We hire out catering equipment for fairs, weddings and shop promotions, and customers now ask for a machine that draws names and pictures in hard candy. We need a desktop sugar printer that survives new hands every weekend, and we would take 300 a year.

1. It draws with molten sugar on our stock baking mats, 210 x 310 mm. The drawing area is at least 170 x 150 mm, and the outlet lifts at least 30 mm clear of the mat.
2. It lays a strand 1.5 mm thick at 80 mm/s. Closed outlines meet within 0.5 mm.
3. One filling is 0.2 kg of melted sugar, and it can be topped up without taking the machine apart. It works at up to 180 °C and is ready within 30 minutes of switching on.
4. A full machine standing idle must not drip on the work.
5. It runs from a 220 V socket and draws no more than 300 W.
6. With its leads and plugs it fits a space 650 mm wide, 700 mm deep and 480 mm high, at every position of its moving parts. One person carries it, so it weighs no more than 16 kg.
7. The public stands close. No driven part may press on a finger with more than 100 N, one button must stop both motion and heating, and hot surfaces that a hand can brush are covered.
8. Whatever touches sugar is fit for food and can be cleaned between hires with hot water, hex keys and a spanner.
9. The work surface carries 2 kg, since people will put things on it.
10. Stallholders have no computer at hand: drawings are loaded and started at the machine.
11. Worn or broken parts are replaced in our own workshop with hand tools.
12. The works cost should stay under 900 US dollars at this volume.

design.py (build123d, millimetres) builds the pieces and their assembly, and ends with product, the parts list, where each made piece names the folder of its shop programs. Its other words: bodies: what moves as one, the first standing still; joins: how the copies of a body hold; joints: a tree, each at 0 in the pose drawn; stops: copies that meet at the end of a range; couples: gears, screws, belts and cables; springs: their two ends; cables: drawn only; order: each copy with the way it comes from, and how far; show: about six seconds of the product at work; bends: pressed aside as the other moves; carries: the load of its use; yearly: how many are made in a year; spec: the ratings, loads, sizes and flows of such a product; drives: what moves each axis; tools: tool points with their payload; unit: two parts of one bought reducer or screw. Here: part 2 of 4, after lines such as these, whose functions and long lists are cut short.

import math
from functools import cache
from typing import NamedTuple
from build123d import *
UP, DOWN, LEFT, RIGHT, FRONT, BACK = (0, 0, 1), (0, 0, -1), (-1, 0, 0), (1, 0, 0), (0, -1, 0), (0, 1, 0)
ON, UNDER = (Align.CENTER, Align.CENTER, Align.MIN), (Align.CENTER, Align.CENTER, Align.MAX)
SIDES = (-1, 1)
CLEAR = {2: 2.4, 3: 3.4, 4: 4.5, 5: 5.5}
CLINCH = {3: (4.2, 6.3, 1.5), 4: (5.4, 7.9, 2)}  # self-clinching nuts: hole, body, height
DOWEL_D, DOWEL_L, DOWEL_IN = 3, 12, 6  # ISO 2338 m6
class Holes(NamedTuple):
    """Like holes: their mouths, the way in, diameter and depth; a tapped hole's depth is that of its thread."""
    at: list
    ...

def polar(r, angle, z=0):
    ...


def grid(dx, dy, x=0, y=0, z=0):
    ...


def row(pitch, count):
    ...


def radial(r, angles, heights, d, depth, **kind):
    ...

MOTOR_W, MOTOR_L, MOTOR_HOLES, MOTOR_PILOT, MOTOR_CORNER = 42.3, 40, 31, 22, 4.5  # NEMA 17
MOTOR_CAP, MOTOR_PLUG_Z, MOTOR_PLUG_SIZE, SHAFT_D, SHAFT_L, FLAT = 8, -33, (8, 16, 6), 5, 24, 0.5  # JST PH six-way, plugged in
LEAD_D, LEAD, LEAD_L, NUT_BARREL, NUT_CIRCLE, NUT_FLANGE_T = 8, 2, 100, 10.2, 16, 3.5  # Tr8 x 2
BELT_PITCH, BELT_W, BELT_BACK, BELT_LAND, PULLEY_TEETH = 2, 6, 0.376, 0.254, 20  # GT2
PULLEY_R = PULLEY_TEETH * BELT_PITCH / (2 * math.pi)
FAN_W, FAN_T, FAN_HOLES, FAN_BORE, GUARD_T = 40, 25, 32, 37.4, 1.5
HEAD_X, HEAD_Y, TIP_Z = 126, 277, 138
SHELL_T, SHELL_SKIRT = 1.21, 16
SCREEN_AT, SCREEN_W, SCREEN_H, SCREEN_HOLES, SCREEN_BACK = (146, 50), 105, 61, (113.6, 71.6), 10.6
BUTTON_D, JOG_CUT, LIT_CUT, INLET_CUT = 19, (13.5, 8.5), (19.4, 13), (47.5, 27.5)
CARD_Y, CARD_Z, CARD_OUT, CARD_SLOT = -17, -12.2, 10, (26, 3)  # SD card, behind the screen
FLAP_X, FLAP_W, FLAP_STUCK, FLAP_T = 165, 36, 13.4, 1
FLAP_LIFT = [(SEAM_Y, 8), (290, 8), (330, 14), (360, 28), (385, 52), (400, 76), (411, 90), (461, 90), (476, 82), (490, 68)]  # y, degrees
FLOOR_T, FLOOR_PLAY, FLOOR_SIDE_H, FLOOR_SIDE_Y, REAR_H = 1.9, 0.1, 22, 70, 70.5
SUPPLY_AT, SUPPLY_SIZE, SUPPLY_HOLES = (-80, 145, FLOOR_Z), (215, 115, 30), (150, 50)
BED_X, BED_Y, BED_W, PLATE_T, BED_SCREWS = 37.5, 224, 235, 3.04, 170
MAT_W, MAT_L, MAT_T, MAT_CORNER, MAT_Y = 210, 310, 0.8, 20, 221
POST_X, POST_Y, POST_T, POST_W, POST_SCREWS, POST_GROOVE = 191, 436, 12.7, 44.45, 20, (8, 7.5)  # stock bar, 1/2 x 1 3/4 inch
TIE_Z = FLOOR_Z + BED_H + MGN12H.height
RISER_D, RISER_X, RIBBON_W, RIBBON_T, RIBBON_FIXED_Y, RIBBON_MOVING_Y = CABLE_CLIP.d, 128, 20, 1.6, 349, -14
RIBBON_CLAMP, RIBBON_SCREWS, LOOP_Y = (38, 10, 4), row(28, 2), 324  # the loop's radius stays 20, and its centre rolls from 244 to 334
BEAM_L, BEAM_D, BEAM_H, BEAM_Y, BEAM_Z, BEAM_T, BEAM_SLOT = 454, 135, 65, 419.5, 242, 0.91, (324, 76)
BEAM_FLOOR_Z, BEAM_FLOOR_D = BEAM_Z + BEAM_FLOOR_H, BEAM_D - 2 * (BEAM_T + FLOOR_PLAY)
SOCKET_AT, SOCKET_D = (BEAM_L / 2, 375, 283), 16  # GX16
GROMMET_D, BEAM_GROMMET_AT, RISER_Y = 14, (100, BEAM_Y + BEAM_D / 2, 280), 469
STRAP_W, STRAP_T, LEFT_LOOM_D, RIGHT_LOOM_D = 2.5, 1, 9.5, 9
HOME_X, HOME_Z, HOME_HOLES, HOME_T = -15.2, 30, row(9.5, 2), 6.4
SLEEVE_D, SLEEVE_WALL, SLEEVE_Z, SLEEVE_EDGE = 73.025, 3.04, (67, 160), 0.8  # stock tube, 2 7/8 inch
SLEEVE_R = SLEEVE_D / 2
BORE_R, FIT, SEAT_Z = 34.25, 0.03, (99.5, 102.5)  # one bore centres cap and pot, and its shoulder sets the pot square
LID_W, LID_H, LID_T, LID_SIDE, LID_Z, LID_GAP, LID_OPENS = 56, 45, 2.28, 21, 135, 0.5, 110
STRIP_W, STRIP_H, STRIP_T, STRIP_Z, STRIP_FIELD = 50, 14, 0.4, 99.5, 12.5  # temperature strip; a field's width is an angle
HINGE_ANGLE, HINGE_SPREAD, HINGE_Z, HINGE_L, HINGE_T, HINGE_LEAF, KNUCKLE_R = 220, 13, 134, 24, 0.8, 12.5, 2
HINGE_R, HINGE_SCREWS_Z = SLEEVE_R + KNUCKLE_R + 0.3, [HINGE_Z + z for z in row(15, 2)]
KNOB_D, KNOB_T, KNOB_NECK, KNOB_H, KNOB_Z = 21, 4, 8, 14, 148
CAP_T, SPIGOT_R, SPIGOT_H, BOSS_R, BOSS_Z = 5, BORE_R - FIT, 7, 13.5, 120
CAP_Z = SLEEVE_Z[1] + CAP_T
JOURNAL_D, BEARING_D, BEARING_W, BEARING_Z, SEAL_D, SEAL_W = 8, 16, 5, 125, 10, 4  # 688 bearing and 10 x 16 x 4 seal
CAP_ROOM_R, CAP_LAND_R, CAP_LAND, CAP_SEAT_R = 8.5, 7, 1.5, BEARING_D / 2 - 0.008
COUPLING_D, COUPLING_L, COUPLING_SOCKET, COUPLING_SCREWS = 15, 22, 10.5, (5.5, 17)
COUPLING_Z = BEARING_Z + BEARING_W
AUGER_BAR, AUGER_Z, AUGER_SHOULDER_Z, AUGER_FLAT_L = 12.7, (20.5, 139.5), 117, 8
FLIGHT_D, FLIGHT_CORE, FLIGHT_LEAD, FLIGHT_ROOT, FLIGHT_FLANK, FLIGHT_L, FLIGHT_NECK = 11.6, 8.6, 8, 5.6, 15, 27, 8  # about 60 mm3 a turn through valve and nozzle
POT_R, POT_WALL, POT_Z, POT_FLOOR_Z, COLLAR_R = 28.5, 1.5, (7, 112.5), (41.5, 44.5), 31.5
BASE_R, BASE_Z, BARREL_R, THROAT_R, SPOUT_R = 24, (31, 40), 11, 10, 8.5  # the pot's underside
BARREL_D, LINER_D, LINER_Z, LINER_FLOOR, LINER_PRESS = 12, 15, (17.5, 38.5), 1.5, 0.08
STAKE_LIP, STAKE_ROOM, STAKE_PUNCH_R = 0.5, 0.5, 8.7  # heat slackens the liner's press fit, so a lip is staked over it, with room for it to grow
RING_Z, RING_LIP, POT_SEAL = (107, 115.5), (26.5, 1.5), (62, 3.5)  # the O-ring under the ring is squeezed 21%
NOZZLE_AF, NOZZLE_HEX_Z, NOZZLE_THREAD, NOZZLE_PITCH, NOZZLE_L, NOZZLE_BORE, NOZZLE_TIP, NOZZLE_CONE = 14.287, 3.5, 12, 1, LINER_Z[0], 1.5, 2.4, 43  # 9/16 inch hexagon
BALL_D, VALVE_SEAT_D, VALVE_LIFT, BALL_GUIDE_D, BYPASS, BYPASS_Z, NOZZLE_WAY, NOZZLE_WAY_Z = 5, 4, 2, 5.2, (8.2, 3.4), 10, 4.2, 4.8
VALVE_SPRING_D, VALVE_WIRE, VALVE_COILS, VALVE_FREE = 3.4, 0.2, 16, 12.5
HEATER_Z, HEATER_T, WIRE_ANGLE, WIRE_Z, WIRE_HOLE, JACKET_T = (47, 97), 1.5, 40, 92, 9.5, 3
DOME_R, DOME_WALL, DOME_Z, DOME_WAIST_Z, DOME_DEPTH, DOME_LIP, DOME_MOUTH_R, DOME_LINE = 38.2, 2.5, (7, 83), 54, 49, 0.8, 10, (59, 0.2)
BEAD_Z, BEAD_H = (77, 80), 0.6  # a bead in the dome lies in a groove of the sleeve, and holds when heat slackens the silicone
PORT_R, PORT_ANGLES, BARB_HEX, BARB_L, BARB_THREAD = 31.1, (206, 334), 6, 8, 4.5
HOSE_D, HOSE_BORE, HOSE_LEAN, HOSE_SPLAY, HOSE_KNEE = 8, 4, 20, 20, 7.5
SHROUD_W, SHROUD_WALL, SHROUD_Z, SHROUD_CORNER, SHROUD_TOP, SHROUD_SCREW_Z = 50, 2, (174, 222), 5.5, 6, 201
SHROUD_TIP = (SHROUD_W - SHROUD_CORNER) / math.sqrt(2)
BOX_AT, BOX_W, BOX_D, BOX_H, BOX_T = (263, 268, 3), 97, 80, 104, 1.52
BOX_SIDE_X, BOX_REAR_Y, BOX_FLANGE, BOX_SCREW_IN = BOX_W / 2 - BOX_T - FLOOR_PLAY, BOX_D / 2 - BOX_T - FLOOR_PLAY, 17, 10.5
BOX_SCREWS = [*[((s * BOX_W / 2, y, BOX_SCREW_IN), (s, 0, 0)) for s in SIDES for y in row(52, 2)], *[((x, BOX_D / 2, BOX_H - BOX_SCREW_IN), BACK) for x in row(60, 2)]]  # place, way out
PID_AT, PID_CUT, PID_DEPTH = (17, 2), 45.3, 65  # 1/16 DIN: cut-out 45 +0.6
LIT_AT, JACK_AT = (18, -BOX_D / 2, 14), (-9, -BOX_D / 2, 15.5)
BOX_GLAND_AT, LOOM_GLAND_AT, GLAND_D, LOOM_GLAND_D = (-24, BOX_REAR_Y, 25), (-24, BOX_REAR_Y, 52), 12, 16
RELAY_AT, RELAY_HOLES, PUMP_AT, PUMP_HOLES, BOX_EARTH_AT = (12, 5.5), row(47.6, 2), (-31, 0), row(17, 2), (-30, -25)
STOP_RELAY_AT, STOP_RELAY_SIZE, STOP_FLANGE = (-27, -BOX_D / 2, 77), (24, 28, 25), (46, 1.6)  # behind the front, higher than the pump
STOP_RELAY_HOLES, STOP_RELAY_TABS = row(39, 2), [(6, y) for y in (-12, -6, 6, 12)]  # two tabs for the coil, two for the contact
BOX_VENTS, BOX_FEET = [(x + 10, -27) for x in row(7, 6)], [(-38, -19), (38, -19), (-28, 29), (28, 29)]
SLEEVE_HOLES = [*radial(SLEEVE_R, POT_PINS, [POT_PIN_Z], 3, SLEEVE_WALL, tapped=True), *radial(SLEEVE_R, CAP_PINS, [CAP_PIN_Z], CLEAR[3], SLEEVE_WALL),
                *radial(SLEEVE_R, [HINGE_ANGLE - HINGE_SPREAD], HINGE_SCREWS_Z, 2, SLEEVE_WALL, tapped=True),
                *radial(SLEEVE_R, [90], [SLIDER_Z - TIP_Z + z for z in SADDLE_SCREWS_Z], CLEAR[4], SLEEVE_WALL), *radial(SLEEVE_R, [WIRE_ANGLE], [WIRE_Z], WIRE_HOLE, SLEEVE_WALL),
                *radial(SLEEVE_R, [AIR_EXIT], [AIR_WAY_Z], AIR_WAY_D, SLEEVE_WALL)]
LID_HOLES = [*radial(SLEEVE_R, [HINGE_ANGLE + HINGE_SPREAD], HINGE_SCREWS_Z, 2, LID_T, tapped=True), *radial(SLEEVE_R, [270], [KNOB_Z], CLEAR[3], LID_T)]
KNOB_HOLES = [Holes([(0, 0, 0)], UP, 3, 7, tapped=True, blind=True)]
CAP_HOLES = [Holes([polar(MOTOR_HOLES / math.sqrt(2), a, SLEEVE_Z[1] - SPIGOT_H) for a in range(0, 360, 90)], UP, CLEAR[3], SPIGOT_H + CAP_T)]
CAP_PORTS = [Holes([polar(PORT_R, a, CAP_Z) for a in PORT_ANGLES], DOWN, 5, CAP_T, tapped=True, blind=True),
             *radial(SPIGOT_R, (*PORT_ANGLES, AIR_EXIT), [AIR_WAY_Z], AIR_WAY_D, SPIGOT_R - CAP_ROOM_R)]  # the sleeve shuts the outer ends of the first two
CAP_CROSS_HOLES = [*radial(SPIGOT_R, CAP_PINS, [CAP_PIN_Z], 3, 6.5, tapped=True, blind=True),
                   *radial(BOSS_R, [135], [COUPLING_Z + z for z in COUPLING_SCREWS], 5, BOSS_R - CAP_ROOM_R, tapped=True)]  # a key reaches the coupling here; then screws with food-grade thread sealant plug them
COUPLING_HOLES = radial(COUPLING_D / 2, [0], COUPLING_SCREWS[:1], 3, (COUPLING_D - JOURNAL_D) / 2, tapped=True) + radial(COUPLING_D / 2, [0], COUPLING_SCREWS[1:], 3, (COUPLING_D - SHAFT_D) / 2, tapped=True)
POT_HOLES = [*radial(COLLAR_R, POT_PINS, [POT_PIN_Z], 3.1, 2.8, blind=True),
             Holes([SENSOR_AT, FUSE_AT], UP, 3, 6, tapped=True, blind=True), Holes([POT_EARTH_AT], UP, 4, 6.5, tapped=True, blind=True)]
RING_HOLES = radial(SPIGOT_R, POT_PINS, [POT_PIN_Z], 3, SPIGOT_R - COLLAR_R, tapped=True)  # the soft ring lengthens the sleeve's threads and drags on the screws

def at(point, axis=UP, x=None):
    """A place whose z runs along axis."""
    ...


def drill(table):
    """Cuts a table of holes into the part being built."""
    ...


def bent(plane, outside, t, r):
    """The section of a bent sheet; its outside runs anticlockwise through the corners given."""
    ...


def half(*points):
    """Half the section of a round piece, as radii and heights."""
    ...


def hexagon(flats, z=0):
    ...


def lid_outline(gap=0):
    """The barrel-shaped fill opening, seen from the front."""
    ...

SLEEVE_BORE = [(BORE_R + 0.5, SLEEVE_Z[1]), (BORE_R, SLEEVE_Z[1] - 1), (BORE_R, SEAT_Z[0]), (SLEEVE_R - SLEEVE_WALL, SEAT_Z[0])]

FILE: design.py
def make_head_sleeve():
    z0, z1 = SLEEVE_Z
    with BuildPart() as sleeve:
        revolve(half((SLEEVE_R - SLEEVE_WALL, z0), (SLEEVE_R, z0), (SLEEVE_R, z1), *SLEEVE_BORE), Axis.Z)
        chamfer(sleeve.edges().filter_by(GeomType.CIRCLE).group_by(SortBy.RADIUS)[-1], SLEEVE_EDGE)
        revolve(half(*[(SLEEVE_D, z) for z in BEAD_Z], *[(SLEEVE_R - BEAD_H, z) for z in BEAD_Z[::-1]]), Axis.Z, mode=Mode.SUBTRACT)
        extrude(lid_outline(), SLEEVE_D, dir=FRONT, mode=Mode.SUBTRACT)
        drill(SLEEVE_HOLES)
    return sleeve.part


def make_fill_lid():  # rolled from sheet as thick as the bored sleeve
    with BuildPart() as form:
        Cylinder(SLEEVE_R, SLEEVE_Z[1], align=ON)
        extrude(lid_outline(LID_GAP), SLEEVE_D, dir=FRONT, mode=Mode.INTERSECT)
    with BuildPart() as lid:
        thicken(form.faces().sort_by(Axis.Y)[0], -LID_T)
        drill(LID_HOLES)
    return lid.part


KNOB_PROFILE = [(KNOB_NECK / 2, 0), (KNOB_NECK / 2, KNOB_H - KNOB_T - 3), (KNOB_D / 2, KNOB_H - KNOB_T), (KNOB_D / 2, KNOB_H - 0.6), (KNOB_D / 2 - 0.6, KNOB_H)]


def make_lid_knob():
    with BuildPart() as knob:
        revolve(half((0, 0), *KNOB_PROFILE, (0, KNOB_H)), Axis.Z)
        drill(KNOB_HOLES)
    return knob.part


SPIGOT_Z = SLEEVE_Z[1] - SPIGOT_H
CAP_OUTSIDE = [(BOSS_R - 1, BOSS_Z), (BOSS_R, BOSS_Z + 1), (BOSS_R, SPIGOT_Z), (SPIGOT_R - 0.5, SPIGOT_Z), (SPIGOT_R, SPIGOT_Z + 0.5), (SPIGOT_R, SLEEVE_Z[1]),
               (SLEEVE_R - 0.3, SLEEVE_Z[1]), (SLEEVE_R - 0.3, CAP_Z - 0.5), (SLEEVE_R - 0.8, CAP_Z)]
CAP_BORE = [(MOTOR_PILOT / 2 + 0.5, CAP_Z), (MOTOR_PILOT / 2 + 0.03, CAP_Z - 0.5), (MOTOR_PILOT / 2 + 0.03, CAP_Z - 2.5), (CAP_ROOM_R, CAP_Z - 2.5),
            (CAP_ROOM_R, COUPLING_Z + CAP_LAND), (CAP_LAND_R, COUPLING_Z + CAP_LAND)]  # NEMA 17 pilot, then room for the coupling
CAP_SEAT = [(CAP_SEAT_R + 0.3, BOSS_Z), (CAP_SEAT_R, BOSS_Z + 0.8), (CAP_SEAT_R, COUPLING_Z), (CAP_LAND_R, COUPLING_Z)]  # one bore; the seal shuts the bearing in


def make_head_cap():
    with BuildPart() as cap:
        revolve(half(*CAP_OUTSIDE, *CAP_BORE, *CAP_SEAT[::-1]), Axis.Z)
        drill(CAP_HOLES + CAP_PORTS + CAP_CROSS_HOLES)
    return cap.part


COUPLING_PROFILE = [(5, 0), (5, 1.5), (COUPLING_D / 2, 2.5), (COUPLING_D / 2, COUPLING_L)]  # its nose bears on the inner ring
COUPLING_BORE = [(JOURNAL_D / 2 + 0.3, 0), (JOURNAL_D / 2 + 0.015, 0.3), (JOURNAL_D / 2 + 0.015, COUPLING_SOCKET), (SHAFT_D / 2 + 0.01, COUPLING_SOCKET), (SHAFT_D / 2 + 0.01, COUPLING_L)]


def make_coupling():
    with BuildPart() as coupling:
        revolve(half(*COUPLING_PROFILE, *COUPLING_BORE[::-1]), Axis.Z)
        drill(COUPLING_HOLES)
    return coupling.part


NECK_Z, NECK_D, FLIGHT_START = AUGER_Z[0] + FLIGHT_L, FLIGHT_CORE - 0.1, 1
JOURNAL_R = JOURNAL_D / 2 - 0.005  # g6: the auger slides out for washing
AUGER_JOURNAL = [(AUGER_BAR / 2, AUGER_SHOULDER_Z), (SEAL_D / 2, AUGER_SHOULDER_Z), (SEAL_D / 2, BEARING_Z - 0.7), (SEAL_D / 2 - 0.25, BEARING_Z), (JOURNAL_R, BEARING_Z),
                 (JOURNAL_R, AUGER_Z[1] - 1), (JOURNAL_R - 0.4, AUGER_Z[1])]  # the shoulder passes the thrust to the inner ring


def make_auger():
    (z0, z1), core, neck_top, deep = AUGER_Z, FLIGHT_CORE / 2, NECK_Z + FLIGHT_NECK, (FLIGHT_D - FLIGHT_CORE) / 2 + 0.5
    flare = deep * math.tan(math.radians(FLIGHT_FLANK))
    with BuildPart() as turn:
        with BuildLine():
            Helix(FLIGHT_LEAD, FLIGHT_LEAD, core)
        sweep(half((core, 0), (core + deep, -flare), (core + deep, FLIGHT_ROOT + flare), (core, FLIGHT_ROOT)), is_frenet=True)
    with BuildPart() as auger:
        revolve(half((0, z0), (FLIGHT_D / 2, z0), (FLIGHT_D / 2, NECK_Z), (0, NECK_Z)), Axis.Z)
        for k in range(-1, math.ceil(FLIGHT_L / FLIGHT_LEAD)):
            with Locations((0, 0, z0 + FLIGHT_START + k * FLIGHT_LEAD)):
                add(turn.part, mode=Mode.SUBTRACT)
        revolve(half((0, NECK_Z), (NECK_D / 2, NECK_Z), (NECK_D / 2, neck_top), (AUGER_BAR / 2, neck_top), *AUGER_JOURNAL, (0, z1)), Axis.Z)
        with Locations((JOURNAL_D - FLAT, 0, z1)):
            Box(JOURNAL_D, JOURNAL_D, AUGER_FLAT_L, align=UNDER, mode=Mode.SUBTRACT)
    return auger.part


POT_OUTSIDE = [(SPOUT_R, POT_Z[0]), (SPOUT_R, 11), (BARREL_R, 15), (BARREL_R, BASE_Z[0]), (BASE_R, BASE_Z[0]), (POT_R, BASE_Z[1]), (POT_R, SEAT_Z[1])]
POT_COLLAR = [(COLLAR_R - 0.4, POT_Z[1]), (COLLAR_R, POT_Z[1] - 0.7), (COLLAR_R, SEAT_Z[1])]
POT_INSIDE = [(POT_R - POT_WALL + 0.5, POT_Z[1]), (POT_R - POT_WALL, POT_Z[1] - 0.5), (POT_R - POT_WALL, POT_FLOOR_Z[1]), (THROAT_R, POT_FLOOR_Z[0])]
THROAT_Z = POT_FLOOR_Z[0] - 0.6 * (THROAT_R - LINER_D / 2)  # where the throat's cone meets the liner's bore


def pot_blank():
    """The pot before its liner is staked in."""
    bore, thread = LINER_D / 2, NOZZLE_THREAD / 2
    with BuildPart() as blank:
        revolve(half(*POT_OUTSIDE, *POT_COLLAR[::-1], *POT_INSIDE, (bore, THROAT_Z), (bore, LINER_Z[0]), (thread, LINER_Z[0]), (thread, POT_Z[0])), Axis.Z)
        drill(POT_HOLES)
    return blank.part


def make_melt_pot():  # holds 0.15 litre, or 220 g of melt; with feed unit and nozzle off it is flushed through in place
    bore, lip_z = LINER_D / 2, (LINER_Z[1] + STAKE_ROOM, THROAT_Z)
    with BuildPart() as pot:
        add(pot_blank())
        with Locations((0, 0, THROAT_Z)):
            Cylinder(STAKE_PUNCH_R, POT_FLOOR_Z[0] - THROAT_Z, align=ON, mode=Mode.SUBTRACT)  # the punch flattens the bore's rim, and its metal makes the lip
        revolve(half(*[(STAKE_PUNCH_R, z) for z in lip_z], *[(bore - STAKE_LIP, z) for z in lip_z[::-1]]), Axis.Z)
    return pot.part


LINER_R = (LINER_D + LINER_PRESS) / 2
LINER_OUTSIDE = [(LINER_R - 0.6, LINER_Z[0]), (LINER_R, LINER_Z[0] + 1), (LINER_R, LINER_Z[1])]
LINER_BORE = [(BARREL_D / 2 + 0.8, LINER_Z[1]), (BARREL_D / 2, LINER_Z[1] - 1), (BARREL_D / 2, LINER_Z[0] + LINER_FLOOR), (VALVE_SEAT_D / 2, LINER_Z[0] + LINER_FLOOR)]


def make_barrel_liner():  # the flight runs in it with 0.2 a side and can't reach metal; its floor is the valve's seat
    with BuildPart() as liner:
        revolve(half((VALVE_SEAT_D / 2, LINER_Z[0]), *LINER_OUTSIDE, *LINER_BORE), Axis.Z)
    return liner.part


SEAT_BORE_R = POT_R + 0.1


def make_pot_seat():  # lies on the sleeve's shoulder, and keeps the pot's heat off it
    with BuildPart() as seat:
        revolve(half(*[(SPIGOT_R, z) for z in SEAT_Z], *[(SEAT_BORE_R, z) for z in SEAT_Z[::-1]]), Axis.Z)
    return seat.part


RING_SOCKET = [(COLLAR_R + FIT + 0.3, RING_Z[0]), (COLLAR_R + FIT, RING_Z[0] + 0.5), (COLLAR_R + FIT, POT_Z[1]), (RING_LIP[0], POT_Z[1])]
RING_SLOPE = [(SPIGOT_R - 0.5, RING_Z[1]), (RING_LIP[0], POT_Z[1] + RING_LIP[1])]


def make_pot_ring():  # centres the pot and holds it down; its lip overhangs the rim, so that spills run into the pot
    with BuildPart() as ring:
        revolve(half(*[(SPIGOT_R, z) for z in RING_Z], *RING_SLOPE, *RING_SOCKET[::-1]), Axis.Z)
        drill(RING_HOLES)
    return ring.part


def on_ball(d):
    """How far from the ball's centre a rim of this diameter touches it."""
    return math.sqrt(BALL_D ** 2 - d ** 2) / 2


NOZZLE_CONE_R, NOZZLE_RELIEF = NOZZLE_TIP / 2 + NOZZLE_HEX_Z * math.tan(math.radians(NOZZLE_CONE / 2)), (10.4, 2)
BALL_Z = LINER_Z[0] - on_ball(VALVE_SEAT_D)
BALL_GUIDE_Z = BALL_Z - VALVE_LIFT - on_ball(NOZZLE_WAY) + 0.3 * (BALL_GUIDE_D - NOZZLE_WAY)  # the open ball stops on the rim of the spring's hole
VALVE_SPRING_Z = (NOZZLE_WAY_Z - 0.3 * (NOZZLE_WAY - VALVE_SPRING_D), BALL_Z - on_ball(VALVE_SPRING_D - 2 * VALVE_WIRE))
VALVE_FITTED = VALVE_SPRING_Z[1] - VALVE_SPRING_Z[0]


def bypass_outline():
    with BuildSketch() as outline:
        SlotOverall(*BYPASS)
    return outline.sketch


def make_nozzle():
    r, relief, seat = NOZZLE_THREAD / 2, NOZZLE_RELIEF[0] / 2, POT_Z[0]
    with BuildPart() as nozzle:
        extrude(hexagon(NOZZLE_AF, NOZZLE_HEX_Z), seat - NOZZLE_HEX_Z)
        revolve(half((0, 0), (NOZZLE_TIP / 2, 0), (NOZZLE_CONE_R, NOZZLE_HEX_Z), (relief, seat), (relief, seat + NOZZLE_RELIEF[1]), (r, seat + NOZZLE_RELIEF[1]), (r, NOZZLE_L - 0.7), (r - 0.7, NOZZLE_L), (0, NOZZLE_L)), Axis.Z)
        drill([*[Holes([(0, 0, NOZZLE_L)], DOWN, d, NOZZLE_L - z, blind=True) for d, z in ((BALL_GUIDE_D, BALL_GUIDE_Z), (NOZZLE_WAY, NOZZLE_WAY_Z))], Holes([(0, 0, 0)], UP, NOZZLE_BORE, NOZZLE_WAY_Z)])
        extrude(Plane.XY.offset(BYPASS_Z) * bypass_outline(), NOZZLE_L, mode=Mode.SUBTRACT)  # the melt passes the ball on both sides
    return nozzle.part


def make_valve_spring():
    with BuildPart() as spring:
        Cylinder(VALVE_SPRING_D / 2, VALVE_FITTED, align=ON)
        Hole(VALVE_SPRING_D / 2 - VALVE_WIRE)
    return spring.part


def dome_body(wall=0):
    """The outside of the dome cover or, with a wall, the room in it."""
    with BuildPart() as body:
        with BuildSketch(Plane.XZ):
            with Locations((0, DOME_WAIST_Z)):
                Ellipse(DOME_R - wall, DOME_DEPTH - wall)
                Rectangle(2 * (DOME_R - wall), DOME_DEPTH, align=(Align.CENTER, Align.MIN))
            if not wall:
                with Locations((0, DOME_LINE[0])):
                    Rectangle(DOME_R + DOME_LINE[1], DOME_DEPTH, align=Align.MIN)
                Polygon((0, DOME_Z[1] - 3), (DOME_R, DOME_Z[1] - 3), (DOME_R + DOME_LIP, DOME_Z[1] - 1.5), (DOME_R + DOME_LIP, DOME_Z[1]), (0, DOME_Z[1]), align=None)
            else:
                Rectangle(2 * DOME_MOUTH_R, 2 * DOME_WAIST_Z)
                r, (z0, z1) = DOME_R - wall, BEAD_Z
                Polygon((r, z0), (r, z1), (r - BEAD_H, z1 - BEAD_H), (r - BEAD_H, z0), align=None, mode=Mode.SUBTRACT)
            with Locations((0, DOME_Z[0])):
                Rectangle(2 * DOME_R, DOME_Z[1] - DOME_Z[0], align=Align.MIN, mode=Mode.INTERSECT)
        revolve(axis=Axis.Z)
    return body.part


def make_dome_cover():
    with BuildPart() as dome:
        add(dome_body())
        add(dome_body(DOME_WALL), mode=Mode.SUBTRACT)
    return dome.part


def make_motor_shroud():
    """Leads the fan's air down the feed motor's flanks; it sits turned by 45 degrees."""
    (z0, z1), motor_top, room = SHROUD_Z, CAP_Z + MOTOR_L, SHROUD_W - 2 * SHROUD_WALL
    with BuildPart() as shroud:
        with BuildSketch(Plane.XY.offset(z0)) as outside:
            Rectangle(SHROUD_W, SHROUD_W)
            chamfer(outside.vertices(), SHROUD_CORNER)
        extrude(amount=z1 - z0)
        chamfer(shroud.edges().group_by(Axis.Z)[-1], 1.5)
        with BuildSketch(Plane.XY.offset(z0)) as inside:
            Rectangle(room, room)
            chamfer(inside.vertices(), room - MOTOR_W + MOTOR_CORNER - 0.3)  # the corners locate on the motor
        extrude(amount=z1 - z0 - SHROUD_TOP, mode=Mode.SUBTRACT)
        with Locations(*grid(FAN_HOLES + 3, FAN_HOLES + 3, z=motor_top)):
            Cylinder(4.5, z1 - SHROUD_TOP - motor_top, align=ON)  # pads on the motor's back
        with Locations((SHROUD_W / 2, 0, CAP_Z - MOTOR_PLUG_Z + MOTOR_PLUG_SIZE[2] / 2 + 2)):
            Box(3 * SHROUD_WALL, MOTOR_PLUG_SIZE[1] + 2, z1 - z0, align=UNDER, mode=Mode.SUBTRACT)  # window for the motor's plug, open to the lower edge
        drill([Holes([(0, 0, z1)], DOWN, FAN_BORE - 1, SHROUD_TOP), Holes(grid(FAN_HOLES, FAN_HOLES, z=z1), DOWN, 4, 4.5, blind=True), *radial(SHROUD_TIP, [225], [SHROUD_SCREW_Z], 4, 4.6)])
    return shroud.part


# ================================================================ Heater box
def make_box_body():
    """Front, sides and top; it lifts off the bottom, and a lip at the rear holds its top."""
    t, bend, x, y = BOX_T, 2 * BOX_T, BOX_W / 2, BOX_D / 2
    with BuildPart() as body:
        extrude(bent(Plane.XY, [(-x, y), (-x, -y), (x, -y), (x, y)], t, t), BOX_H - bend)
        extrude(bent(Plane.YZ, [(y, BOX_H - BOX_FLANGE), (y, BOX_H), (-y, BOX_H), (-y, 0)], t, t), x - bend, both=True)
        with Locations(*[(s * (x - t / 2), y, 0) for s in SIDES]):
            Box(t, BOX_D - bend - 1, BOX_H, align=(Align.CENTER, Align.MAX, Align.MIN))  # the sides close the corners
        with Locations((0, 0, BOX_H)):
            Box(BOX_W - 2 * t - 0.4, BOX_D - 2 * bend - 2, t, align=UNDER)
        with Locations((*PID_AT, BOX_H)):
            Box(PID_CUT, PID_CUT, 2 * t, mode=Mode.SUBTRACT)
        with Locations(LIT_AT):
            Box(LIT_CUT[0], 2 * t, LIT_CUT[1], mode=Mode.SUBTRACT)
        drill([Holes([JACK_AT], BACK, 8.2, t), Holes([(*STOP_RELAY_AT[:2], STOP_RELAY_AT[2] + z) for z in STOP_RELAY_HOLES], BACK, CLEAR[3], t), *[Holes([p], -Vector(out), CLEAR[3], t) for p, out in BOX_SCREWS]])
    return body.part


def make_box_bottom():  # with the rear wall
    t, bend, x, y = BOX_T, 2 * BOX_T, BOX_SIDE_X, BOX_REAR_Y
    with BuildPart() as bottom:
        extrude(bent(Plane.YZ, [(-y, 0), (y, 0), (y, BOX_H - bend - 0.5)], t, t), x - bend - 1, both=True)
        extrude(bent(Plane.XZ, [(-x, BOX_FLANGE), (-x, 0), (x, 0), (x, BOX_FLANGE)], t, t), y - bend - 1, both=True)
        with Locations((0, y, bend + 1)):
            Box(2 * x, t, BOX_H - 2 * bend - 1.5, align=(Align.CENTER, Align.MAX, Align.MIN))
        drill([Holes(BOX_VENTS, UP, 3.5, t), Holes([(RELAY_AT[0] + u, RELAY_AT[1]) for u in RELAY_HOLES], UP, CLINCH[4][0], t),
               Holes([(PUMP_AT[0], PUMP_AT[1] + v) for v in PUMP_HOLES], UP, CLEAR[3], t), Holes([BOX_EARTH_AT], UP, 4, t),
               Holes([BOX_GLAND_AT], FRONT, GLAND_D + 0.2, t), Holes([LOOM_GLAND_AT], FRONT, LOOM_GLAND_D + 0.5, t),
               *[Holes([p], -Vector(out), CLINCH[3][0], 2 * t + FLOOR_PLAY) for p, out in BOX_SCREWS]])
    return bottom.part


# ================================================================ Bought fasteners
KEY = {2: 1.5, 3: 2.5, 4: 3, 5: 4}
NUTS = {3: (5.5, 2.4), 4: (7, 3.2), 5: (8, 4.7)}  # ISO 4032: across flats, height
WASHERS = {4: (4.3, 9, 0.8), 5: (5.3, 10, 1)}  # ISO 7089


def shank(d, length):
    return (d / 2, 0.12 * d - length), (0.38 * d, -length), (0, -length)


@cache
def cap_screw(d, length):  # ISO 4762
    r = {2: 3.8, 3: 5.5, 4: 7, 5: 8.5}[d] / 2
    with BuildPart() as screw:
        revolve(half((0, d), (r - 0.25, d), (r, d - 0.25), (r, 0), (d / 2, 0), *shank(d, length)), Axis.Z)
        extrude(hexagon(KEY[d], d), -0.55 * d, mode=Mode.SUBTRACT)
    return screw.part

@cache
def button_screw(d, length):  # ISO 7380
    r, h = 0.95 * d, 0.55 * d
    with BuildPart() as screw:
        with BuildSketch(Plane.XZ):
            with BuildLine():
                Polyline((r, 0.15 * h), (r, 0), (d / 2, 0), *shank(d, length), (0, h), (0.43 * r, h))
                RadiusArc((0.43 * r, h), (r, 0.15 * h), 1.1 * r)
            make_face()
        revolve(axis=Axis.Z)
        extrude(hexagon(KEY[d] - 0.5, h), -0.6 * h, mode=Mode.SUBTRACT)
    return screw.part


@cache
def sunk_screw(d, length):  # ISO 10642
    with BuildPart() as screw:
        revolve(half((0, 0), (1.115 * d, 0), (d / 2, -0.615 * d), *shank(d, length)), Axis.Z)
        extrude(hexagon(KEY[d] - 0.5), -0.44 * d, mode=Mode.SUBTRACT)
    return screw.part


@cache
def pan_screw(d, length):  # ISO 7045
    with BuildPart() as screw:
        revolve(half((0, 0.8 * d), (d, 0.8 * d), (d, 0), (d / 2, 0), *shank(d, length)), Axis.Z)
        fillet(screw.edges().group_by(Axis.Z)[-1], 0.4 * d)
        with Locations(*[Location((0, 0, 0.8 * d), (0, 0, a)) for a in (0, 90)]):
            Box(d, d / 4, d, mode=Mode.SUBTRACT)
    return screw.part


@cache
def set_screw(d, length):  # ISO 4026
    with BuildPart() as screw:
        revolve(half((0, 0), (d / 2, 0), *shank(d, length)), Axis.Z)
        extrude(hexagon(d / 2), -d / 2, mode=Mode.SUBTRACT)
    return screw.part


@cache
def hex_nut(d, flats, height):
    with BuildPart() as nut:
        extrude(hexagon(flats), height)
        Hole(d / 2)
    return nut.part


@cache
def sleeve(bore, d, height):
    """A washer, spacer, insert or bearing ring."""
    with BuildPart() as ring:
        Cylinder(d / 2, height, align=ON)
        Hole(bore / 2)
    return ring.part


@cache
def turned(*points):
    with BuildPart() as piece:
        revolve(half(*points), Axis.Z)
    return piece.part


def nut(d):
    return hex_nut(d, *NUTS[d])


def washer(d):
    return sleeve(*WASHERS[d])


def clinch_nut(d):
    hole, body, height = CLINCH[d]
    return turned((d / 2, -0.9), (hole / 2, -0.9), (hole / 2, 0), (body / 2, 0), (body / 2, height), (d / 2, height))


def heat_insert(d, length):
    return turned((d / 2, -length), (d / 2 + 0.5, -length), (d / 2 + 0.5, 0), (d / 2, 0))


def clinch_stud(d, length):
    return turned((0, 0), (d / 2, 0), (d / 2, length - 0.5), (d / 2 - 0.45, length), (0, length))


def weld_stud(d, length):  # ISO 13918 PT
    return turned((0, 0), (d / 2 + 0.75, 0), (d / 2 + 0.75, 1), (d / 2, 1), (d / 2, length), (0, length))


def grommet(t, hole=GROMMET_D, wall=2):
    r, w = hole / 2, wall
    return turned((r - w, w), (r + w / 2, w), (r + w, 0), (r, 0), (r, -t), (r + w, -t), (r + w / 2, -t - w), (r - w, -t - w))


@cache
def make_lock_nut():  # ISO 7040 M5
    with BuildPart() as lock_nut:
        flats, height = NUTS[5]
        extrude(hexagon(flats), height)
        with Locations((0, 0, height)):
            Cone(3.75, 3.2, 1.5, align=ON)
        Hole(2.5)
    return lock_nut.part


@cache
def make_flange_nut():  # M4, serrated
    with BuildPart() as flange_nut:
        extrude(hexagon(NUTS[4][0]), 4.6)
        revolve(half((0, 0), (5, 0), (5, 0.8), (3.4, 1.5), (0, 1.5)), Axis.Z)
        Hole(2)
    return flange_nut.part


def dowel():
    r = DOWEL_D / 2
    return turned((0, 0), (r - 0.3, 0), (r, 0.3), (r, DOWEL_L - 0.3), (r - 0.3, DOWEL_L), (0, DOWEL_L))


@cache
def make_cable_tie(r):
    """Drawn tight round a loom."""
    with BuildPart() as tie:
        with BuildSketch():
            Circle(r + STRAP_T)
            with Locations((0, -r - 1.8)):
                Rectangle(4.5, 3.5)
            Circle(r, mode=Mode.SUBTRACT)
        extrude(amount=STRAP_W / 2, both=True)
    return tie.part


@cache
def make_clip(c):
    with BuildPart() as clip:
        with BuildSketch(Plane.XZ):
            Rectangle(c.reach + c.width / 2, 2 * c.t, align=Align.MIN)
            with Locations((0, c.axis)):
                Circle(c.axis)
                Circle(c.axis - c.t, mode=Mode.SUBTRACT)
        extrude(amount=c.width / 2, both=True)
        fillet(clip.edges().filter_by(Axis.Z).group_by(Axis.X)[-1], 0.4 * c.width)
        with Locations((c.reach, 0)):
            Hole(c.screw / 2 + 0.2)
    return clip.part


@cache
def make_ribbon_clamp():
    with BuildPart() as clamp:
        Box(*RIBBON_CLAMP, align=ON)
        Box(RIBBON_W, RIBBON_CLAMP[1], RIBBON_T, align=ON, mode=Mode.SUBTRACT)
        with Locations(*[(x, 0) for x in RIBBON_SCREWS]):
            Hole(CLEAR[4] / 2)
    return clamp.part


LUG_T, LUG_END = 0.75, (17, 0, 2.15)


@cache
def make_earth_lug():
    with BuildPart() as lug:
        with BuildSketch():
            Circle(4)
            Rectangle(9, 3, align=(Align.MIN, Align.CENTER))
            Circle(2.15, mode=Mode.SUBTRACT)
        extrude(amount=LUG_T)
        with Locations(at(LUG_END, LEFT)):
            Cylinder(2.1, 10, align=ON)
    return lug.part


# ================================================================ Bought motion parts
def rail_section(g, play=0):
    w, h = g.width / 2 + play, g.rail_h
    flank = [(w, -play), (w, 0.45 * h), (w - 0.9, 0.58 * h), (w - 0.9, 0.68 * h), (w, 0.8 * h), (w, h + play)]
    with BuildSketch(Plane.YZ) as section:
        Polygon(*flank, *[(-y, z) for y, z in flank[::-1]], align=None)
    return section.sketch


@cache
def make_rail(g, length, holes):
    with BuildPart() as rail:
        extrude(rail_section(g), length / 2, both=True)
        drill([Holes([(x, 0, g.rail_h) for x in row(g.pitch, holes)], DOWN, 3.5, g.rail_h, seat=(6, g.sink))])
    return rail.part


def block_holes(g):
    return Holes(grid(g.along, g.across, z=g.height), DOWN, 3, g.deep)


def pockets(h):
    """The flat-bottomed threads of a bought part."""
    with Locations(*[at(p, h.into) for p in h.at]):
        Cylinder(h.d / 2, h.depth, align=ON, mode=Mode.SUBTRACT)


@cache
def make_block(g):
    with BuildPart() as block:
        with Locations((0, 0, g.gap)):
            Box(g.steel_l, g.block_w, g.height - g.gap, align=ON)
            Box(g.block_l, g.block_w - 0.8, g.height - g.gap - 0.5, align=ON)  # end caps with wipers
        extrude(rail_section(g, 0.03), g.block_l, both=True, mode=Mode.SUBTRACT)
        pockets(block_holes(g))
    return block.part


MOTOR_THREADS = Holes(grid(MOTOR_HOLES, MOTOR_HOLES), DOWN, 3, 4.5)
MOTOR_PLUG = (MOTOR_W / 2 + MOTOR_PLUG_SIZE[0], 0, MOTOR_PLUG_Z)


def motor_section(z):
    with BuildSketch(Plane.XY.offset(z)) as section:
        Rectangle(MOTOR_W, MOTOR_W)
        chamfer(section.vertices(), MOTOR_CORNER)
    return section.sketch


@cache
def make_motor_flange(shaft_d):
    with BuildPart() as flange:
        extrude(motor_section(0), -MOTOR_CAP)
        Cylinder(MOTOR_PILOT / 2, 2, align=ON)
        chamfer(flange.edges().group_by(Axis.Z)[-1], 0.4)
        pockets(Holes([(0, 0, 2)], DOWN, shaft_d + 0.1, MOTOR_CAP + 1))
        pockets(MOTOR_THREADS)
    return flange.part


@cache
def make_motor_stator():
    with BuildPart() as stator:
        extrude(motor_section(-MOTOR_CAP), MOTOR_CAP - MOTOR_L)
        with Locations(MOTOR_PLUG):
            Box(*MOTOR_PLUG_SIZE, align=(Align.MAX, Align.CENTER, Align.CENTER))  # keyed six-way plug
        pockets(Holes(grid(MOTOR_HOLES, MOTOR_HOLES, z=-MOTOR_L), UP, 5.6, 1.2))
    return stator.part


@cache
def make_motor_shaft():
    with BuildPart() as shaft:
        revolve(half((0, 1.2 - MOTOR_CAP), (SHAFT_D / 2, 1.2 - MOTOR_CAP), (SHAFT_D / 2, SHAFT_L - 0.3), (SHAFT_D / 2 - 0.3, SHAFT_L), (0, SHAFT_L)), Axis.Z)
        with Locations((SHAFT_D - FLAT, 0, SHAFT_L)):
            Box(SHAFT_D, SHAFT_D, 15, align=UNDER, mode=Mode.SUBTRACT)
    return shaft.part


def make_lead_screw():
    return turned((0, 1.2 - MOTOR_CAP), (LEAD_D / 2, 1.2 - MOTOR_CAP), (LEAD_D / 2, LEAD_L - 0.8), (LEAD_D / 2 - 0.8, LEAD_L), (0, LEAD_L))


def make_lead_nut():
    with BuildPart() as lead_nut:
        Cylinder(11, NUT_FLANGE_T, align=UNDER)
        with Locations((0, 0, -5)):
            Cylinder(NUT_BARREL / 2, 15, align=ON)
        chamfer(lead_nut.edges().group_by(Axis.Z)[-1], 0.4)
        Hole(LEAD_D / 2 + 0.05)
        with PolarLocations(NUT_CIRCLE / 2, 4, 45):
            Hole(1.75)
    return lead_nut.part


def toothed_wheel(flange_r):
    """Teeth between two flanges, about the belt's middle."""
    tip = PULLEY_R - BELT_LAND
    with BuildPart() as wheel:
        with BuildSketch():
            Circle(tip)
            with PolarLocations(tip - 0.08, PULLEY_TEETH, 180 / PULLEY_TEETH):
                Circle(0.7, mode=Mode.SUBTRACT)
        extrude(amount=3.5, both=True)
        with Locations((0, 0, -4), (0, 0, 4)):
            Cylinder(flange_r, 1)
    return wheel.part


PULLEY_THREAD = Holes([(8, 0, 8)], LEFT, 3, 6.2)


@cache
def make_pulley():
    with BuildPart() as pulley:
        add(toothed_wheel(8))
        with Locations((0, 0, 8)):
            Cylinder(8, 7)
        Hole(SHAFT_D / 2)
        pockets(PULLEY_THREAD)
    return pulley.part


@cache
def make_idler():
    with BuildPart() as idler:
        add(toothed_wheel(9))
        Hole(4.03)
    return idler.part


def make_belt(span):
    """Drawn round its two pulleys, the first at the origin."""
    wrap = math.pi * PULLEY_R

    def place(s, depth):
        turn, s = divmod(s, span + wrap)
        r, angle = PULLEY_R - BELT_LAND - depth, max(s - span, 0) / PULLEY_R
        x, y = min(s, span) + r * math.sin(angle), r * math.cos(angle)
        return (span - x, -y) if turn else (x, y)

    teeth = round(2 * (span + wrap) / BELT_PITCH)
    with BuildPart() as belt:
        with BuildSketch():
            with Locations((span / 2, 0)):
                SlotCenterToCenter(span, 2 * (PULLEY_R + BELT_BACK))
            Polygon(*[place((k + 0.5) * BELT_PITCH + u, depth) for k in range(teeth) for u, depth in ((-0.6, 0), (-0.27, 0.7), (0.27, 0.7), (0.6, 0))][::-1], align=None, mode=Mode.SUBTRACT)
        extrude(amount=BELT_W)
    return belt.part


# ================================================================ Bought electrical parts
HOME_TERMINAL = (8, -9.3, HOME_T / 2)


@cache
def make_home_switch():
    with BuildPart() as case:
        with Locations((0, 2.2, 0)):
            Box(19.8, 10.2, HOME_T, align=ON)
        with Locations(*[(x, -6.1, HOME_T / 2) for x in (-8, 0.8, 8)]):
            Box(0.5, 6.4, 3.2)
        with Locations(*[(x, 0) for x in HOME_HOLES]):
            Hole(1.175)
        add(make_home_lever(), mode=Mode.SUBTRACT)
    return case.part


@cache
def make_home_lever():
    with BuildPart() as lever:
        with BuildSketch(Plane.XY.offset(HOME_T / 2)):
            Polygon((-9, 3), (-8.7, 3), (-8.7, 7.3), (-8.2, 7.3), (7, 10.8), (7, 11.1), (-8.2, 7.6), (-9, 7.6), align=None)
        extrude(amount=1.8, both=True)
    return lever.part


FAN_PLUG = (FAN_W / 2 + 6, 0, FAN_T / 2)


@cache
def make_fan_frame():
    with BuildPart() as frame:
        with BuildSketch(Plane.XY, Plane.XY.offset(FAN_T - 3.5)):
            RectangleRounded(FAN_W, FAN_W, 3)
        extrude(amount=3.5)
        with BuildSketch():
            Circle(FAN_W / 2 - 0.2)
            for turn in (45, -45):
                Rectangle(FAN_W + 1.4, 1.2, rotation=turn)
        extrude(amount=FAN_T)
        with Locations(FAN_PLUG):
            Box(7, 6, 4.5, align=(Align.MAX, Align.CENTER, Align.CENTER))  # keyed two-way plug
        Hole(FAN_BORE / 2)
        with BuildSketch():
            Circle(11)
            with PolarLocations(14.7, 3):
                Rectangle(9, 2)
        extrude(amount=2.5)
        Cylinder(4, 14, align=ON)
        with Locations(*grid(FAN_HOLES, FAN_HOLES)):
            Hole(1.75)
    return frame.part


@cache
def make_fan_rotor():
    with BuildPart() as rotor:
        with Locations((0, 0, 3)):
            Cylinder(11, FAN_T - 4.5, align=ON)
        with Locations((0, 0, FAN_T / 2 + 1)):
            with PolarLocations(12.5, 7):
                Box(9.6, 0.9, 17, rotation=(28, 0, 0))
        Cylinder(4.05, 14, align=ON, mode=Mode.SUBTRACT)
    return rotor.part


@cache
def make_fan_guard():
    with BuildPart() as guard:
        with Locations(*grid(FAN_HOLES, FAN_HOLES)):
            Cylinder(3.3, GUARD_T, align=ON)
        for turn in (45, -45):
            with BuildSketch(Plane.XZ.rotated((0, 0, turn))):
                Polygon((-21, 0.1), (-19, 0.1), (-16.5, 2), (16.5, 2), (19, 0.1), (21, 0.1), (21, 1.4), (19.4, 1.4), (17, 3.3), (-17, 3.3), (-19.4, 1.4), (-21, 1.4), align=None)
            extrude(amount=GUARD_T / 2, both=True)
        with Locations((0, 0, 3.6)):
            for r in (5, 10.5, 16):
                Torus(r, GUARD_T / 2)
        with Locations(*grid(FAN_HOLES, FAN_HOLES)):
            Hole(1.75)
    return guard.part


SUPPLY_THREADS = Holes(grid(*SUPPLY_HOLES), UP, 4, 4.8)
SUPPLY_TERMINALS = [(SUPPLY_SIZE[0] / 2 - 8.5, y - 11.75, 19.5) for y in row(9.5, 9)]  # 3 x plus, 3 x minus, earth, neutral, live


def make_power_supply():
    length, width, height = SUPPLY_SIZE
    with BuildPart() as supply:
        with Locations((-8.5, 0, 0)):
            Box(length - 17, width, height, align=ON)
        Box(length, width, 1.5, align=ON)
        with Locations((length / 2 - 9.5, -11.75, 0)):
            Box(15, 87, 17, align=ON)
            with GridLocations(1, 9.5, 1, 10):
                Box(15, 1.5, 25, align=ON)
        with Locations(*SUPPLY_TERMINALS):
            Cylinder(3.3, 2.5, align=UNDER)
        with Locations((-8.5, 0, height)):
            with GridLocations(12, 50, 14, 2):
                Box(4, 40, 2, mode=Mode.SUBTRACT)
        pockets(SUPPLY_THREADS)
    return supply.part


def make_terminal_cover():
    with BuildPart() as cover:
        with Locations((SUPPLY_SIZE[0] / 2 - 8.5, -11.75, 25)):
            Box(17, 87, 1, align=ON)
    return cover.part


def snap_body(rim, cut, depth, panel, tabs):
    """A housing that snaps into a panel: rim, body, two sprung barbs and blade terminals."""
    w, h = cut[0] - 0.3, cut[1] - 0.3
    with BuildPart() as housing:
        with BuildSketch():
            RectangleRounded(*rim[:2], 1)
        extrude(amount=rim[2])
        with BuildSketch():
            RectangleRounded(w, h, 1.3)
        extrude(amount=-depth)
        with BuildSketch(Plane.XZ):
            Polygon((-w / 2 + 0.2, -panel - 5), (w / 2 - 0.2, -panel - 5), (w / 2 + 0.6, -panel), (-w / 2 - 0.6, -panel), align=None)
        extrude(amount=h / 5, both=True)
        with Locations(*[(x, y, -depth) for x, y in tabs]):
            Box(0.8, 2.8, TAB_L, align=UNDER)
    return housing.part


TAB_L, INLET_DEPTH, JOG_DEPTH, LIT_DEPTH, BUTTON_DEPTH = 6, 24, 10.5, 12.5, 30
INLET_TABS, PID_TABS = [(17, 6), (17, -6), (-17, 0)], [(x, y) for x in (-15, 15) for y in row(10, 4)]


def make_mains_inlet():
    with BuildPart() as inlet:
        add(snap_body((51.5, 31, 3), INLET_CUT, INLET_DEPTH, FLOOR_T, INLET_TABS))
        with BuildSketch(Plane.XY.offset(3)) as mouth:  # IEC 60320 C14
            with Locations((-13.5, 0)):
                Rectangle(16.5, 24.5)
            chamfer(mouth.vertices().group_by(Axis.X)[0], 4.5)
        extrude(amount=-17, mode=Mode.SUBTRACT)
        with Locations((-15.5, 0, -14), (-11.5, -7, -14), (-11.5, 7, -14)):
            Box(4, 2, 14, align=ON)
        with Locations((0.3, 0, 3)):
            Box(7, 24, 1, align=ON)  # fuse drawer
    return inlet.part


def make_rocker(length, width, rim):
    with BuildPart() as rocker:
        with BuildSketch(Plane.XZ):
            Polygon((-length / 2, rim), (length / 2, rim), (length / 2, rim + 0.8), (0, rim + 1), (-length / 2, rim + length / 5), align=None)
        extrude(amount=width / 2, both=True)
    return rocker.part


def make_jog_switch():
    with BuildPart() as switch:
        add(snap_body((15, 10.5, 1.5), JOG_CUT, JOG_DEPTH, SHELL_T, [(x, 0) for x in row(5, 3)]))
        with BuildSketch(Plane.XZ):
            Polygon((-5, 1.5), (5, 1.5), (5, 3.6), (0, 2.6), (-5, 3.6), align=None)
        extrude(amount=3.2, both=True)
    return switch.part


def make_button_body():
    r = BUTTON_D / 2
    with BuildPart() as body:
        revolve(half((0, -BUTTON_DEPTH), (r - 1, -BUTTON_DEPTH), (r - 1, -16), (r, -16), (r, 0), (11, 0), (11, 0.8), (9.6, 2), (8.8, 2), (8.8, -4), (0, -4)), Axis.Z)
        with Locations(*[(x, 0, -BUTTON_DEPTH) for x in row(4.75, 3)]):
            Box(0.5, 2.8, TAB_L, align=UNDER)
    return body.part


SCREEN_PLUG = (-50, 20, -SCREEN_BACK - 7)


def make_screen_board():
    with BuildPart() as board:
        with Locations((0, 0, -SCREEN_BACK)):
            Box(120, 78, 1.6, align=ON)
            with Locations(*grid(*SCREEN_HOLES)):
                Cylinder(3, SCREEN_BACK, align=ON)
            with Locations((47, CARD_Y)):
                Box(26, 26.5, 3.2, align=UNDER)  # SD socket
        with Locations(SCREEN_PLUG):
            Box(6, 13, 7, align=ON)
        with Locations((60, CARD_Y, CARD_Z)):
            Box(2 * (32 - CARD_OUT - 4), 24.1, 2.2, mode=Mode.SUBTRACT)
        drill([Holes(grid(*SCREEN_HOLES), DOWN, 3.3, SCREEN_BACK, seat=(4.8, 1.2))])
    return board.part


def make_screen_panel():
    with BuildPart() as panel:
        Box(SCREEN_W + 1, SCREEN_H + 4, SCREEN_BACK - 1.6, align=UNDER)
        with BuildSketch():
            RectangleRounded(SCREEN_W - 0.8, SCREEN_H - 0.8, 0.8)
        extrude(amount=SHELL_T)
    return panel.part


def make_sd_card():
    with BuildPart() as card:
        with BuildSketch():
            RectangleRounded(32, 24, 1, align=(Align.MAX, Align.CENTER))
        extrude(amount=1.05, both=True)
    return card.part


SOCKET_L, SOCKET_BACK, ELBOW_OUT, ELBOW_UP = 11.5, 12, 34, 22


def make_beam_socket():
    r = SOCKET_D / 2
    return turned((0, -SOCKET_BACK), (4.5, -SOCKET_BACK), (4.5, -7.5), (r, -7.5), (r, -2.5), (9.5, -2.5), (9.5, 0), (r, 0), (r, SOCKET_L), (6.6, SOCKET_L), (6.6, 3), (0, 3))


def make_elbow_plug():
    with BuildPart() as plug:
        revolve(half((0, 3), (6.5, 3), (6.5, SOCKET_L), (7.7, SOCKET_L), (7.7, 13), (6.8, 13), (6.8, ELBOW_OUT + 6), (5.3, ELBOW_OUT + 7.5), (0, ELBOW_OUT + 7.5)), Axis.Z)
        with Locations(at((-7.2, 0, ELBOW_OUT), RIGHT)):
            Cylinder(7.2, ELBOW_UP + 1, align=ON)
            Cylinder(5.5, ELBOW_UP + 7.2, align=ON)
        with Locations((ELBOW_UP - 3, 0, ELBOW_OUT)):
            Box(4.5, 5, 16)  # cable clamp
            with Locations(*[at((0, 0, z), FRONT) for z in row(12.4, 2)]):
                Cylinder(1.6, 8)
    return plug.part


def make_elbow_ring():
    with BuildPart() as ring:
        revolve(half((8, 6), (9.5, 6), (9.5, 15), (6.85, 15), (6.85, 13), (8, 13)), Axis.Z)
        with PolarLocations(9.8, 18):
            Cylinder(0.7, 40, mode=Mode.SUBTRACT)
    return ring.part


PID_BEZEL = 8


def make_pid_case():
    with BuildPart() as case:
        add(snap_body((48, 48, PID_BEZEL), (45, 45), PID_DEPTH - TAB_L, BOX_T, PID_TABS))
        with Locations((-24, 0, 0)):
            Box(5, 14, 3.5, align=ON, mode=Mode.SUBTRACT)  # finger notch
        with Locations((0, 0, PID_BEZEL)):
            Box(43, 43, 1, mode=Mode.SUBTRACT)
    return case.part


def make_pid_window(x, width):
    with BuildPart() as window:
        with Locations((x, 0, PID_BEZEL - 0.5)):
            Box(width, 36, 0.5, align=ON)
    return window.part


def make_pid_keys():
    with BuildPart() as keys:
        add(make_pid_window(-14.5, 10))
        with Locations(*[(-14.5, y, PID_BEZEL) for y in row(9, 4)]):
            Box(6, 6.5, 0.6, align=ON)
    return keys.part


GUARD_SIZE = (6, 20)
RELAY_TERMINALS = grid(44, 25.4, z=23)


def make_heater_relay():
    with BuildPart() as relay:
        Box(60, 45, 21, align=ON)
        Box(30, 45, 23, align=ON)
        with Locations(*RELAY_TERMINALS):
            Cylinder(3.5, 2, align=UNDER)
        with Locations(*[(s * 30, 0, 3) for s in SIDES]):
            Box(23, 10, 23, align=ON, mode=Mode.SUBTRACT)
        with Locations(*[(x, 0) for x in RELAY_HOLES]):
            Hole(CLEAR[4] / 2)
    return relay.part


def make_stop_relay():
    w, length, height = STOP_RELAY_SIZE
    with BuildPart() as relay:
        Box(w, *STOP_FLANGE, align=ON)
        Box(w, length, height, align=ON)
        with Locations(*[(x, y, height) for x, y in STOP_RELAY_TABS]):
            Box(4.8, 0.8, TAB_L, align=ON)
        with Locations(*[(0, y) for y in STOP_RELAY_HOLES]):
            Hole(CLEAR[3] / 2)
    return relay.part


PUMP_THREADS, PUMP_OUTLET, PUMP_TAG = Holes([(0, y, 0) for y in PUMP_HOLES], UP, 3, 4), (0, 0, 66), (0, -15, 26)


def make_air_pump():
    with BuildPart() as pump:
        revolve(half((0, 0), (12.2, 0), (12.2, 31), (13.5, 31), (13.5, 58), (1.6, 58), (1.6, PUMP_OUTLET[2]), (1, PUMP_OUTLET[2]), (1, 56), (0, 56)), Axis.Z)
        with Locations(PUMP_TAG):
            Box(7, 4, 4, align=(Align.CENTER, Align.MIN, Align.CENTER))
        pockets(PUMP_THREADS)
    return pump.part


@cache
def make_gland(d):
    flats, neck, cap, shoulder, top, bore = {12: (15, 12, 16.7, 16.5, 22, 6.2), 16: (19, 15.2, 21.2, 19, 25, 9.2)}[d]
    with BuildPart() as gland:
        revolve(half((0, -8), (d / 2, -8), (d / 2, 0), (neck / 2, 0), (neck / 2, 5.5), (cap / 2, 5.5), (cap / 2, shoulder), (neck / 2, top), (0, top)), Axis.Z)
        extrude(hexagon(flats), 3.5)
        Hole(bore / 2)
    return gland.part


# ================================================================ Bought parts of bed and head
def make_mat():
    with BuildPart() as mat:
        with BuildSketch() as outline:
            Rectangle(MAT_W, MAT_L)
            chamfer(outline.vertices(), MAT_CORNER)
        extrude(amount=MAT_T)
    return mat.part


def make_slot_flap(side):
    """A flat silicone strip, stuck down along its inner edge; the post lifts the rest as it passes."""
    r, sections = 6, []
    for y, lift in FLAP_LIFT:
        a, free = math.radians(lift), FLAP_W - FLAP_STUCK - r * math.radians(lift)
        point = lambda radius, turn, run=0: (side * (FLAP_STUCK + radius * math.sin(turn) + run * math.cos(turn)), y, r - radius * math.cos(turn) + run * math.sin(turn))
        with BuildLine() as section:
            Polyline(point(r - FLAP_T, 0), (0, y, FLAP_T), (0, y, 0), point(r, 0))
            ThreePointArc(point(r, 0), point(r, a / 2), point(r, a))
            Polyline(point(r, a), point(r, a, free), point(r - FLAP_T, a, free), point(r - FLAP_T, a))
            ThreePointArc(point(r - FLAP_T, a), point(r - FLAP_T, a / 2), point(r - FLAP_T, 0))
        sections.append(Face(section.wire()))
    with BuildPart() as flap:
        loft(sections, ruled=True)
    return flap.part


HEATER_R = POT_R + HEATER_T
HEATER_PATCH_R, HEATER_PATCH_H = HEATER_R + 1.5, 6


def make_band_heater():
    with BuildPart() as heater:
        revolve(half(*[(POT_R, z) for z in HEATER_Z], *[(HEATER_R, z) for z in HEATER_Z[::-1]]), Axis.Z)
        with Locations(at(polar(HEATER_PATCH_R, WIRE_ANGLE, HEATER_Z[1] - HEATER_PATCH_H / 2), polar(1, WIRE_ANGLE), UP)):
            Box(HEATER_PATCH_H, 10, 2.5, align=UNDER)  # the leads are moulded into this patch
    return heater.part


def make_insulation():
    (z0, z1), h0, h1, r = BASE_Z, HEATER_Z[0], SEAT_Z[0] - 0.3, HEATER_R + JACKET_T
    with BuildPart() as jacket:
        revolve(half((BASE_R, z0), (BASE_R + JACKET_T, z0), (r, z1 + 2), (r, h1), (HEATER_R, h1), (HEATER_R, h0), (POT_R, h0), (POT_R, z1)), Axis.Z)
        with Locations(Rotation(0, 0, WIRE_ANGLE)):
            Box(SLEEVE_D, 14, h1, align=(Align.MIN, Align.CENTER, Align.MIN), mode=Mode.SUBTRACT)  # the wires run down between its ends
    return jacket.part


FUSE_END = (6, -7, 2.5)


def make_thermal_fuse():
    x, y, r = FUSE_END
    with BuildPart() as fuse:
        with BuildSketch():
            Circle(3.2)
            Rectangle(x, 6.4, align=(Align.MIN, Align.CENTER))
            Circle(1.6, mode=Mode.SUBTRACT)
        extrude(amount=LUG_T)
        with Locations(at((x, y, r + 0.1), BACK)):
            Cylinder(r, -2 * y, align=ON)
    return fuse.part


def make_temperature_strip():
    r = SLEEVE_R + STRIP_T
    with BuildPart() as strip:
        revolve(half((SLEEVE_R, SLEEVE_Z[0]), (r, SLEEVE_Z[0]), (r, SLEEVE_Z[1]), (SLEEVE_R, SLEEVE_Z[1])), Axis.Z)
        with BuildSketch(Plane.XZ.shift_origin((0, 0, STRIP_Z))):
            SlotOverall(STRIP_W, STRIP_H)
        extrude(amount=SLEEVE_D, mode=Mode.INTERSECT)
        with Locations(*[at(polar(r, 270 + a, STRIP_Z), polar(1, 270 + a), UP) for a in row(STRIP_FIELD, 6)]):
            Box(STRIP_H, 1, STRIP_T, mode=Mode.SUBTRACT)  # ticks between its fields
        drill(radial(r, [270 + a for a in row(STRIP_FIELD, 7)], [STRIP_Z], 2, STRIP_T))
    return strip.part


def make_o_ring(bore, cord):
    with BuildPart() as ring:
        Torus((bore + cord) / 2, cord / 2)
    return ring.part


def make_valve_ball():
    with BuildPart() as ball:
        Sphere(BALL_D / 2)
    return ball.part


def make_lip_seal():
    lip, rim = SEAL_D / 2 - 0.1, BEARING_D / 2 + 0.17
    return turned((lip, 0.5), (lip + 0.8, 0.5), (lip + 1.2, 2.6), (7, 2.6), (7, 0), (rim, 0), (rim, SEAL_W), (7, SEAL_W), (lip + 0.7, SEAL_W - 0.3), (lip, 1))


def make_thermocouple():
    with BuildPart() as sensor:
        Cylinder(1.5, 3, align=UNDER)
        extrude(hexagon(4), 4)
    return sensor.part


TEE_TIP = (11, 0, BARB_HEX / 2)


def make_barb(tee):
    with BuildPart() as barb:
        top = BARB_HEX + BARB_L
        revolve(half((0, -BARB_THREAD), (2.5, -BARB_THREAD), (2.5, BARB_HEX), (2, BARB_HEX), (2, top - 4), (2.25, top - 4), (1.8, top), (0, top)), Axis.Z)
        extrude(Rot(0, 0, 30) * hexagon(7), BARB_HEX)
        if tee:
            with Locations(at(TEE_TIP, LEFT)):
                Cylinder(1.7, TEE_TIP[0], align=ON)
            pockets(Holes([TEE_TIP], LEFT, 2, TEE_TIP[0]))
        Hole(1)
    return barb.part


def make_air_hose():
    """A horseshoe from barb to barb that leans forward."""
    start, top = [Vector(polar(PORT_R, PORT_ANGLES[1], CAP_Z + BARB_HEX + z)) for z in (0, BARB_L)]
    lean, splay = Vector(UP).rotate(Axis.X, HOSE_LEAN), math.radians(HOSE_SPLAY)
    out = lean * math.cos(splay) + Vector(RIGHT) * math.sin(splay)
    knee = top + (Vector(UP) + out) * HOSE_KNEE
    with BuildPart() as hose:
        with BuildLine():
            Line(start, top)
            TangentArc(top, knee, tangent=UP)
            TangentArc(knee, Vector(0, knee.Y, knee.Z) + lean * (knee.X * (1 + math.sin(splay)) / math.cos(splay)), tangent=out)
            mirror(about=Plane.YZ)
        with BuildSketch(Plane(start)):
            Circle(HOSE_D / 2)
            Circle(HOSE_BORE / 2, mode=Mode.SUBTRACT)
        sweep()
    return hose.part


def make_hinge_leaf(side):
    """About the pin; x points away from the sleeve. The fixed leaf (side -1) has the pin and the stop."""
    under, screws = SLEEVE_R - HINGE_R * math.cos(math.radians(HINGE_SPREAD)), HINGE_R * math.sin(math.radians(HINGE_SPREAD))
    third = HINGE_L / 3
    with BuildPart() as leaf:
        with BuildSketch():
            Circle(KNUCKLE_R)
            with Locations((under + HINGE_T / 2, side * HINGE_LEAF / 2)):
                Rectangle(HINGE_T, HINGE_LEAF)
            if side < 0:
                with Locations(Rotation(0, 0, 2 * HINGE_SPREAD - LID_OPENS) * Location((under + HINGE_T, 0, 0))):
                    Rectangle(HINGE_T, 2 * KNUCKLE_R, align=Align.MIN)
        extrude(amount=HINGE_L / 2, both=True)
        if side < 0:
            Cylinder(2 * KNUCKLE_R + 0.3, third + 0.1, mode=Mode.SUBTRACT)
            Cylinder(KNUCKLE_R / 2, HINGE_L + 1.5)
        else:
            with Locations((0, 0, -third), (0, 0, third)):
                Cylinder(KNUCKLE_R + 0.2, third, mode=Mode.SUBTRACT)
            Hole(KNUCKLE_R / 2 + 0.02)
        drill([Holes([(under, side * screws, z - HINGE_Z) for z in HINGE_SCREWS_Z], RIGHT, 2.2, HINGE_T)])
    return leaf.part


# ================================================================ Where the groups stand
HEAD, BOX, BED = Location((HEAD_X, HEAD_Y, TIP_Z)), Location(BOX_AT), Location((BED_X, BED_Y, 0))
TIE, BEAM, SPINE = Location((0, POST_Y, TIE_Z)), Location((0, BEAM_Y, BEAM_Z)), Location((0, POST_Y, BEAM_FLOOR_Z))
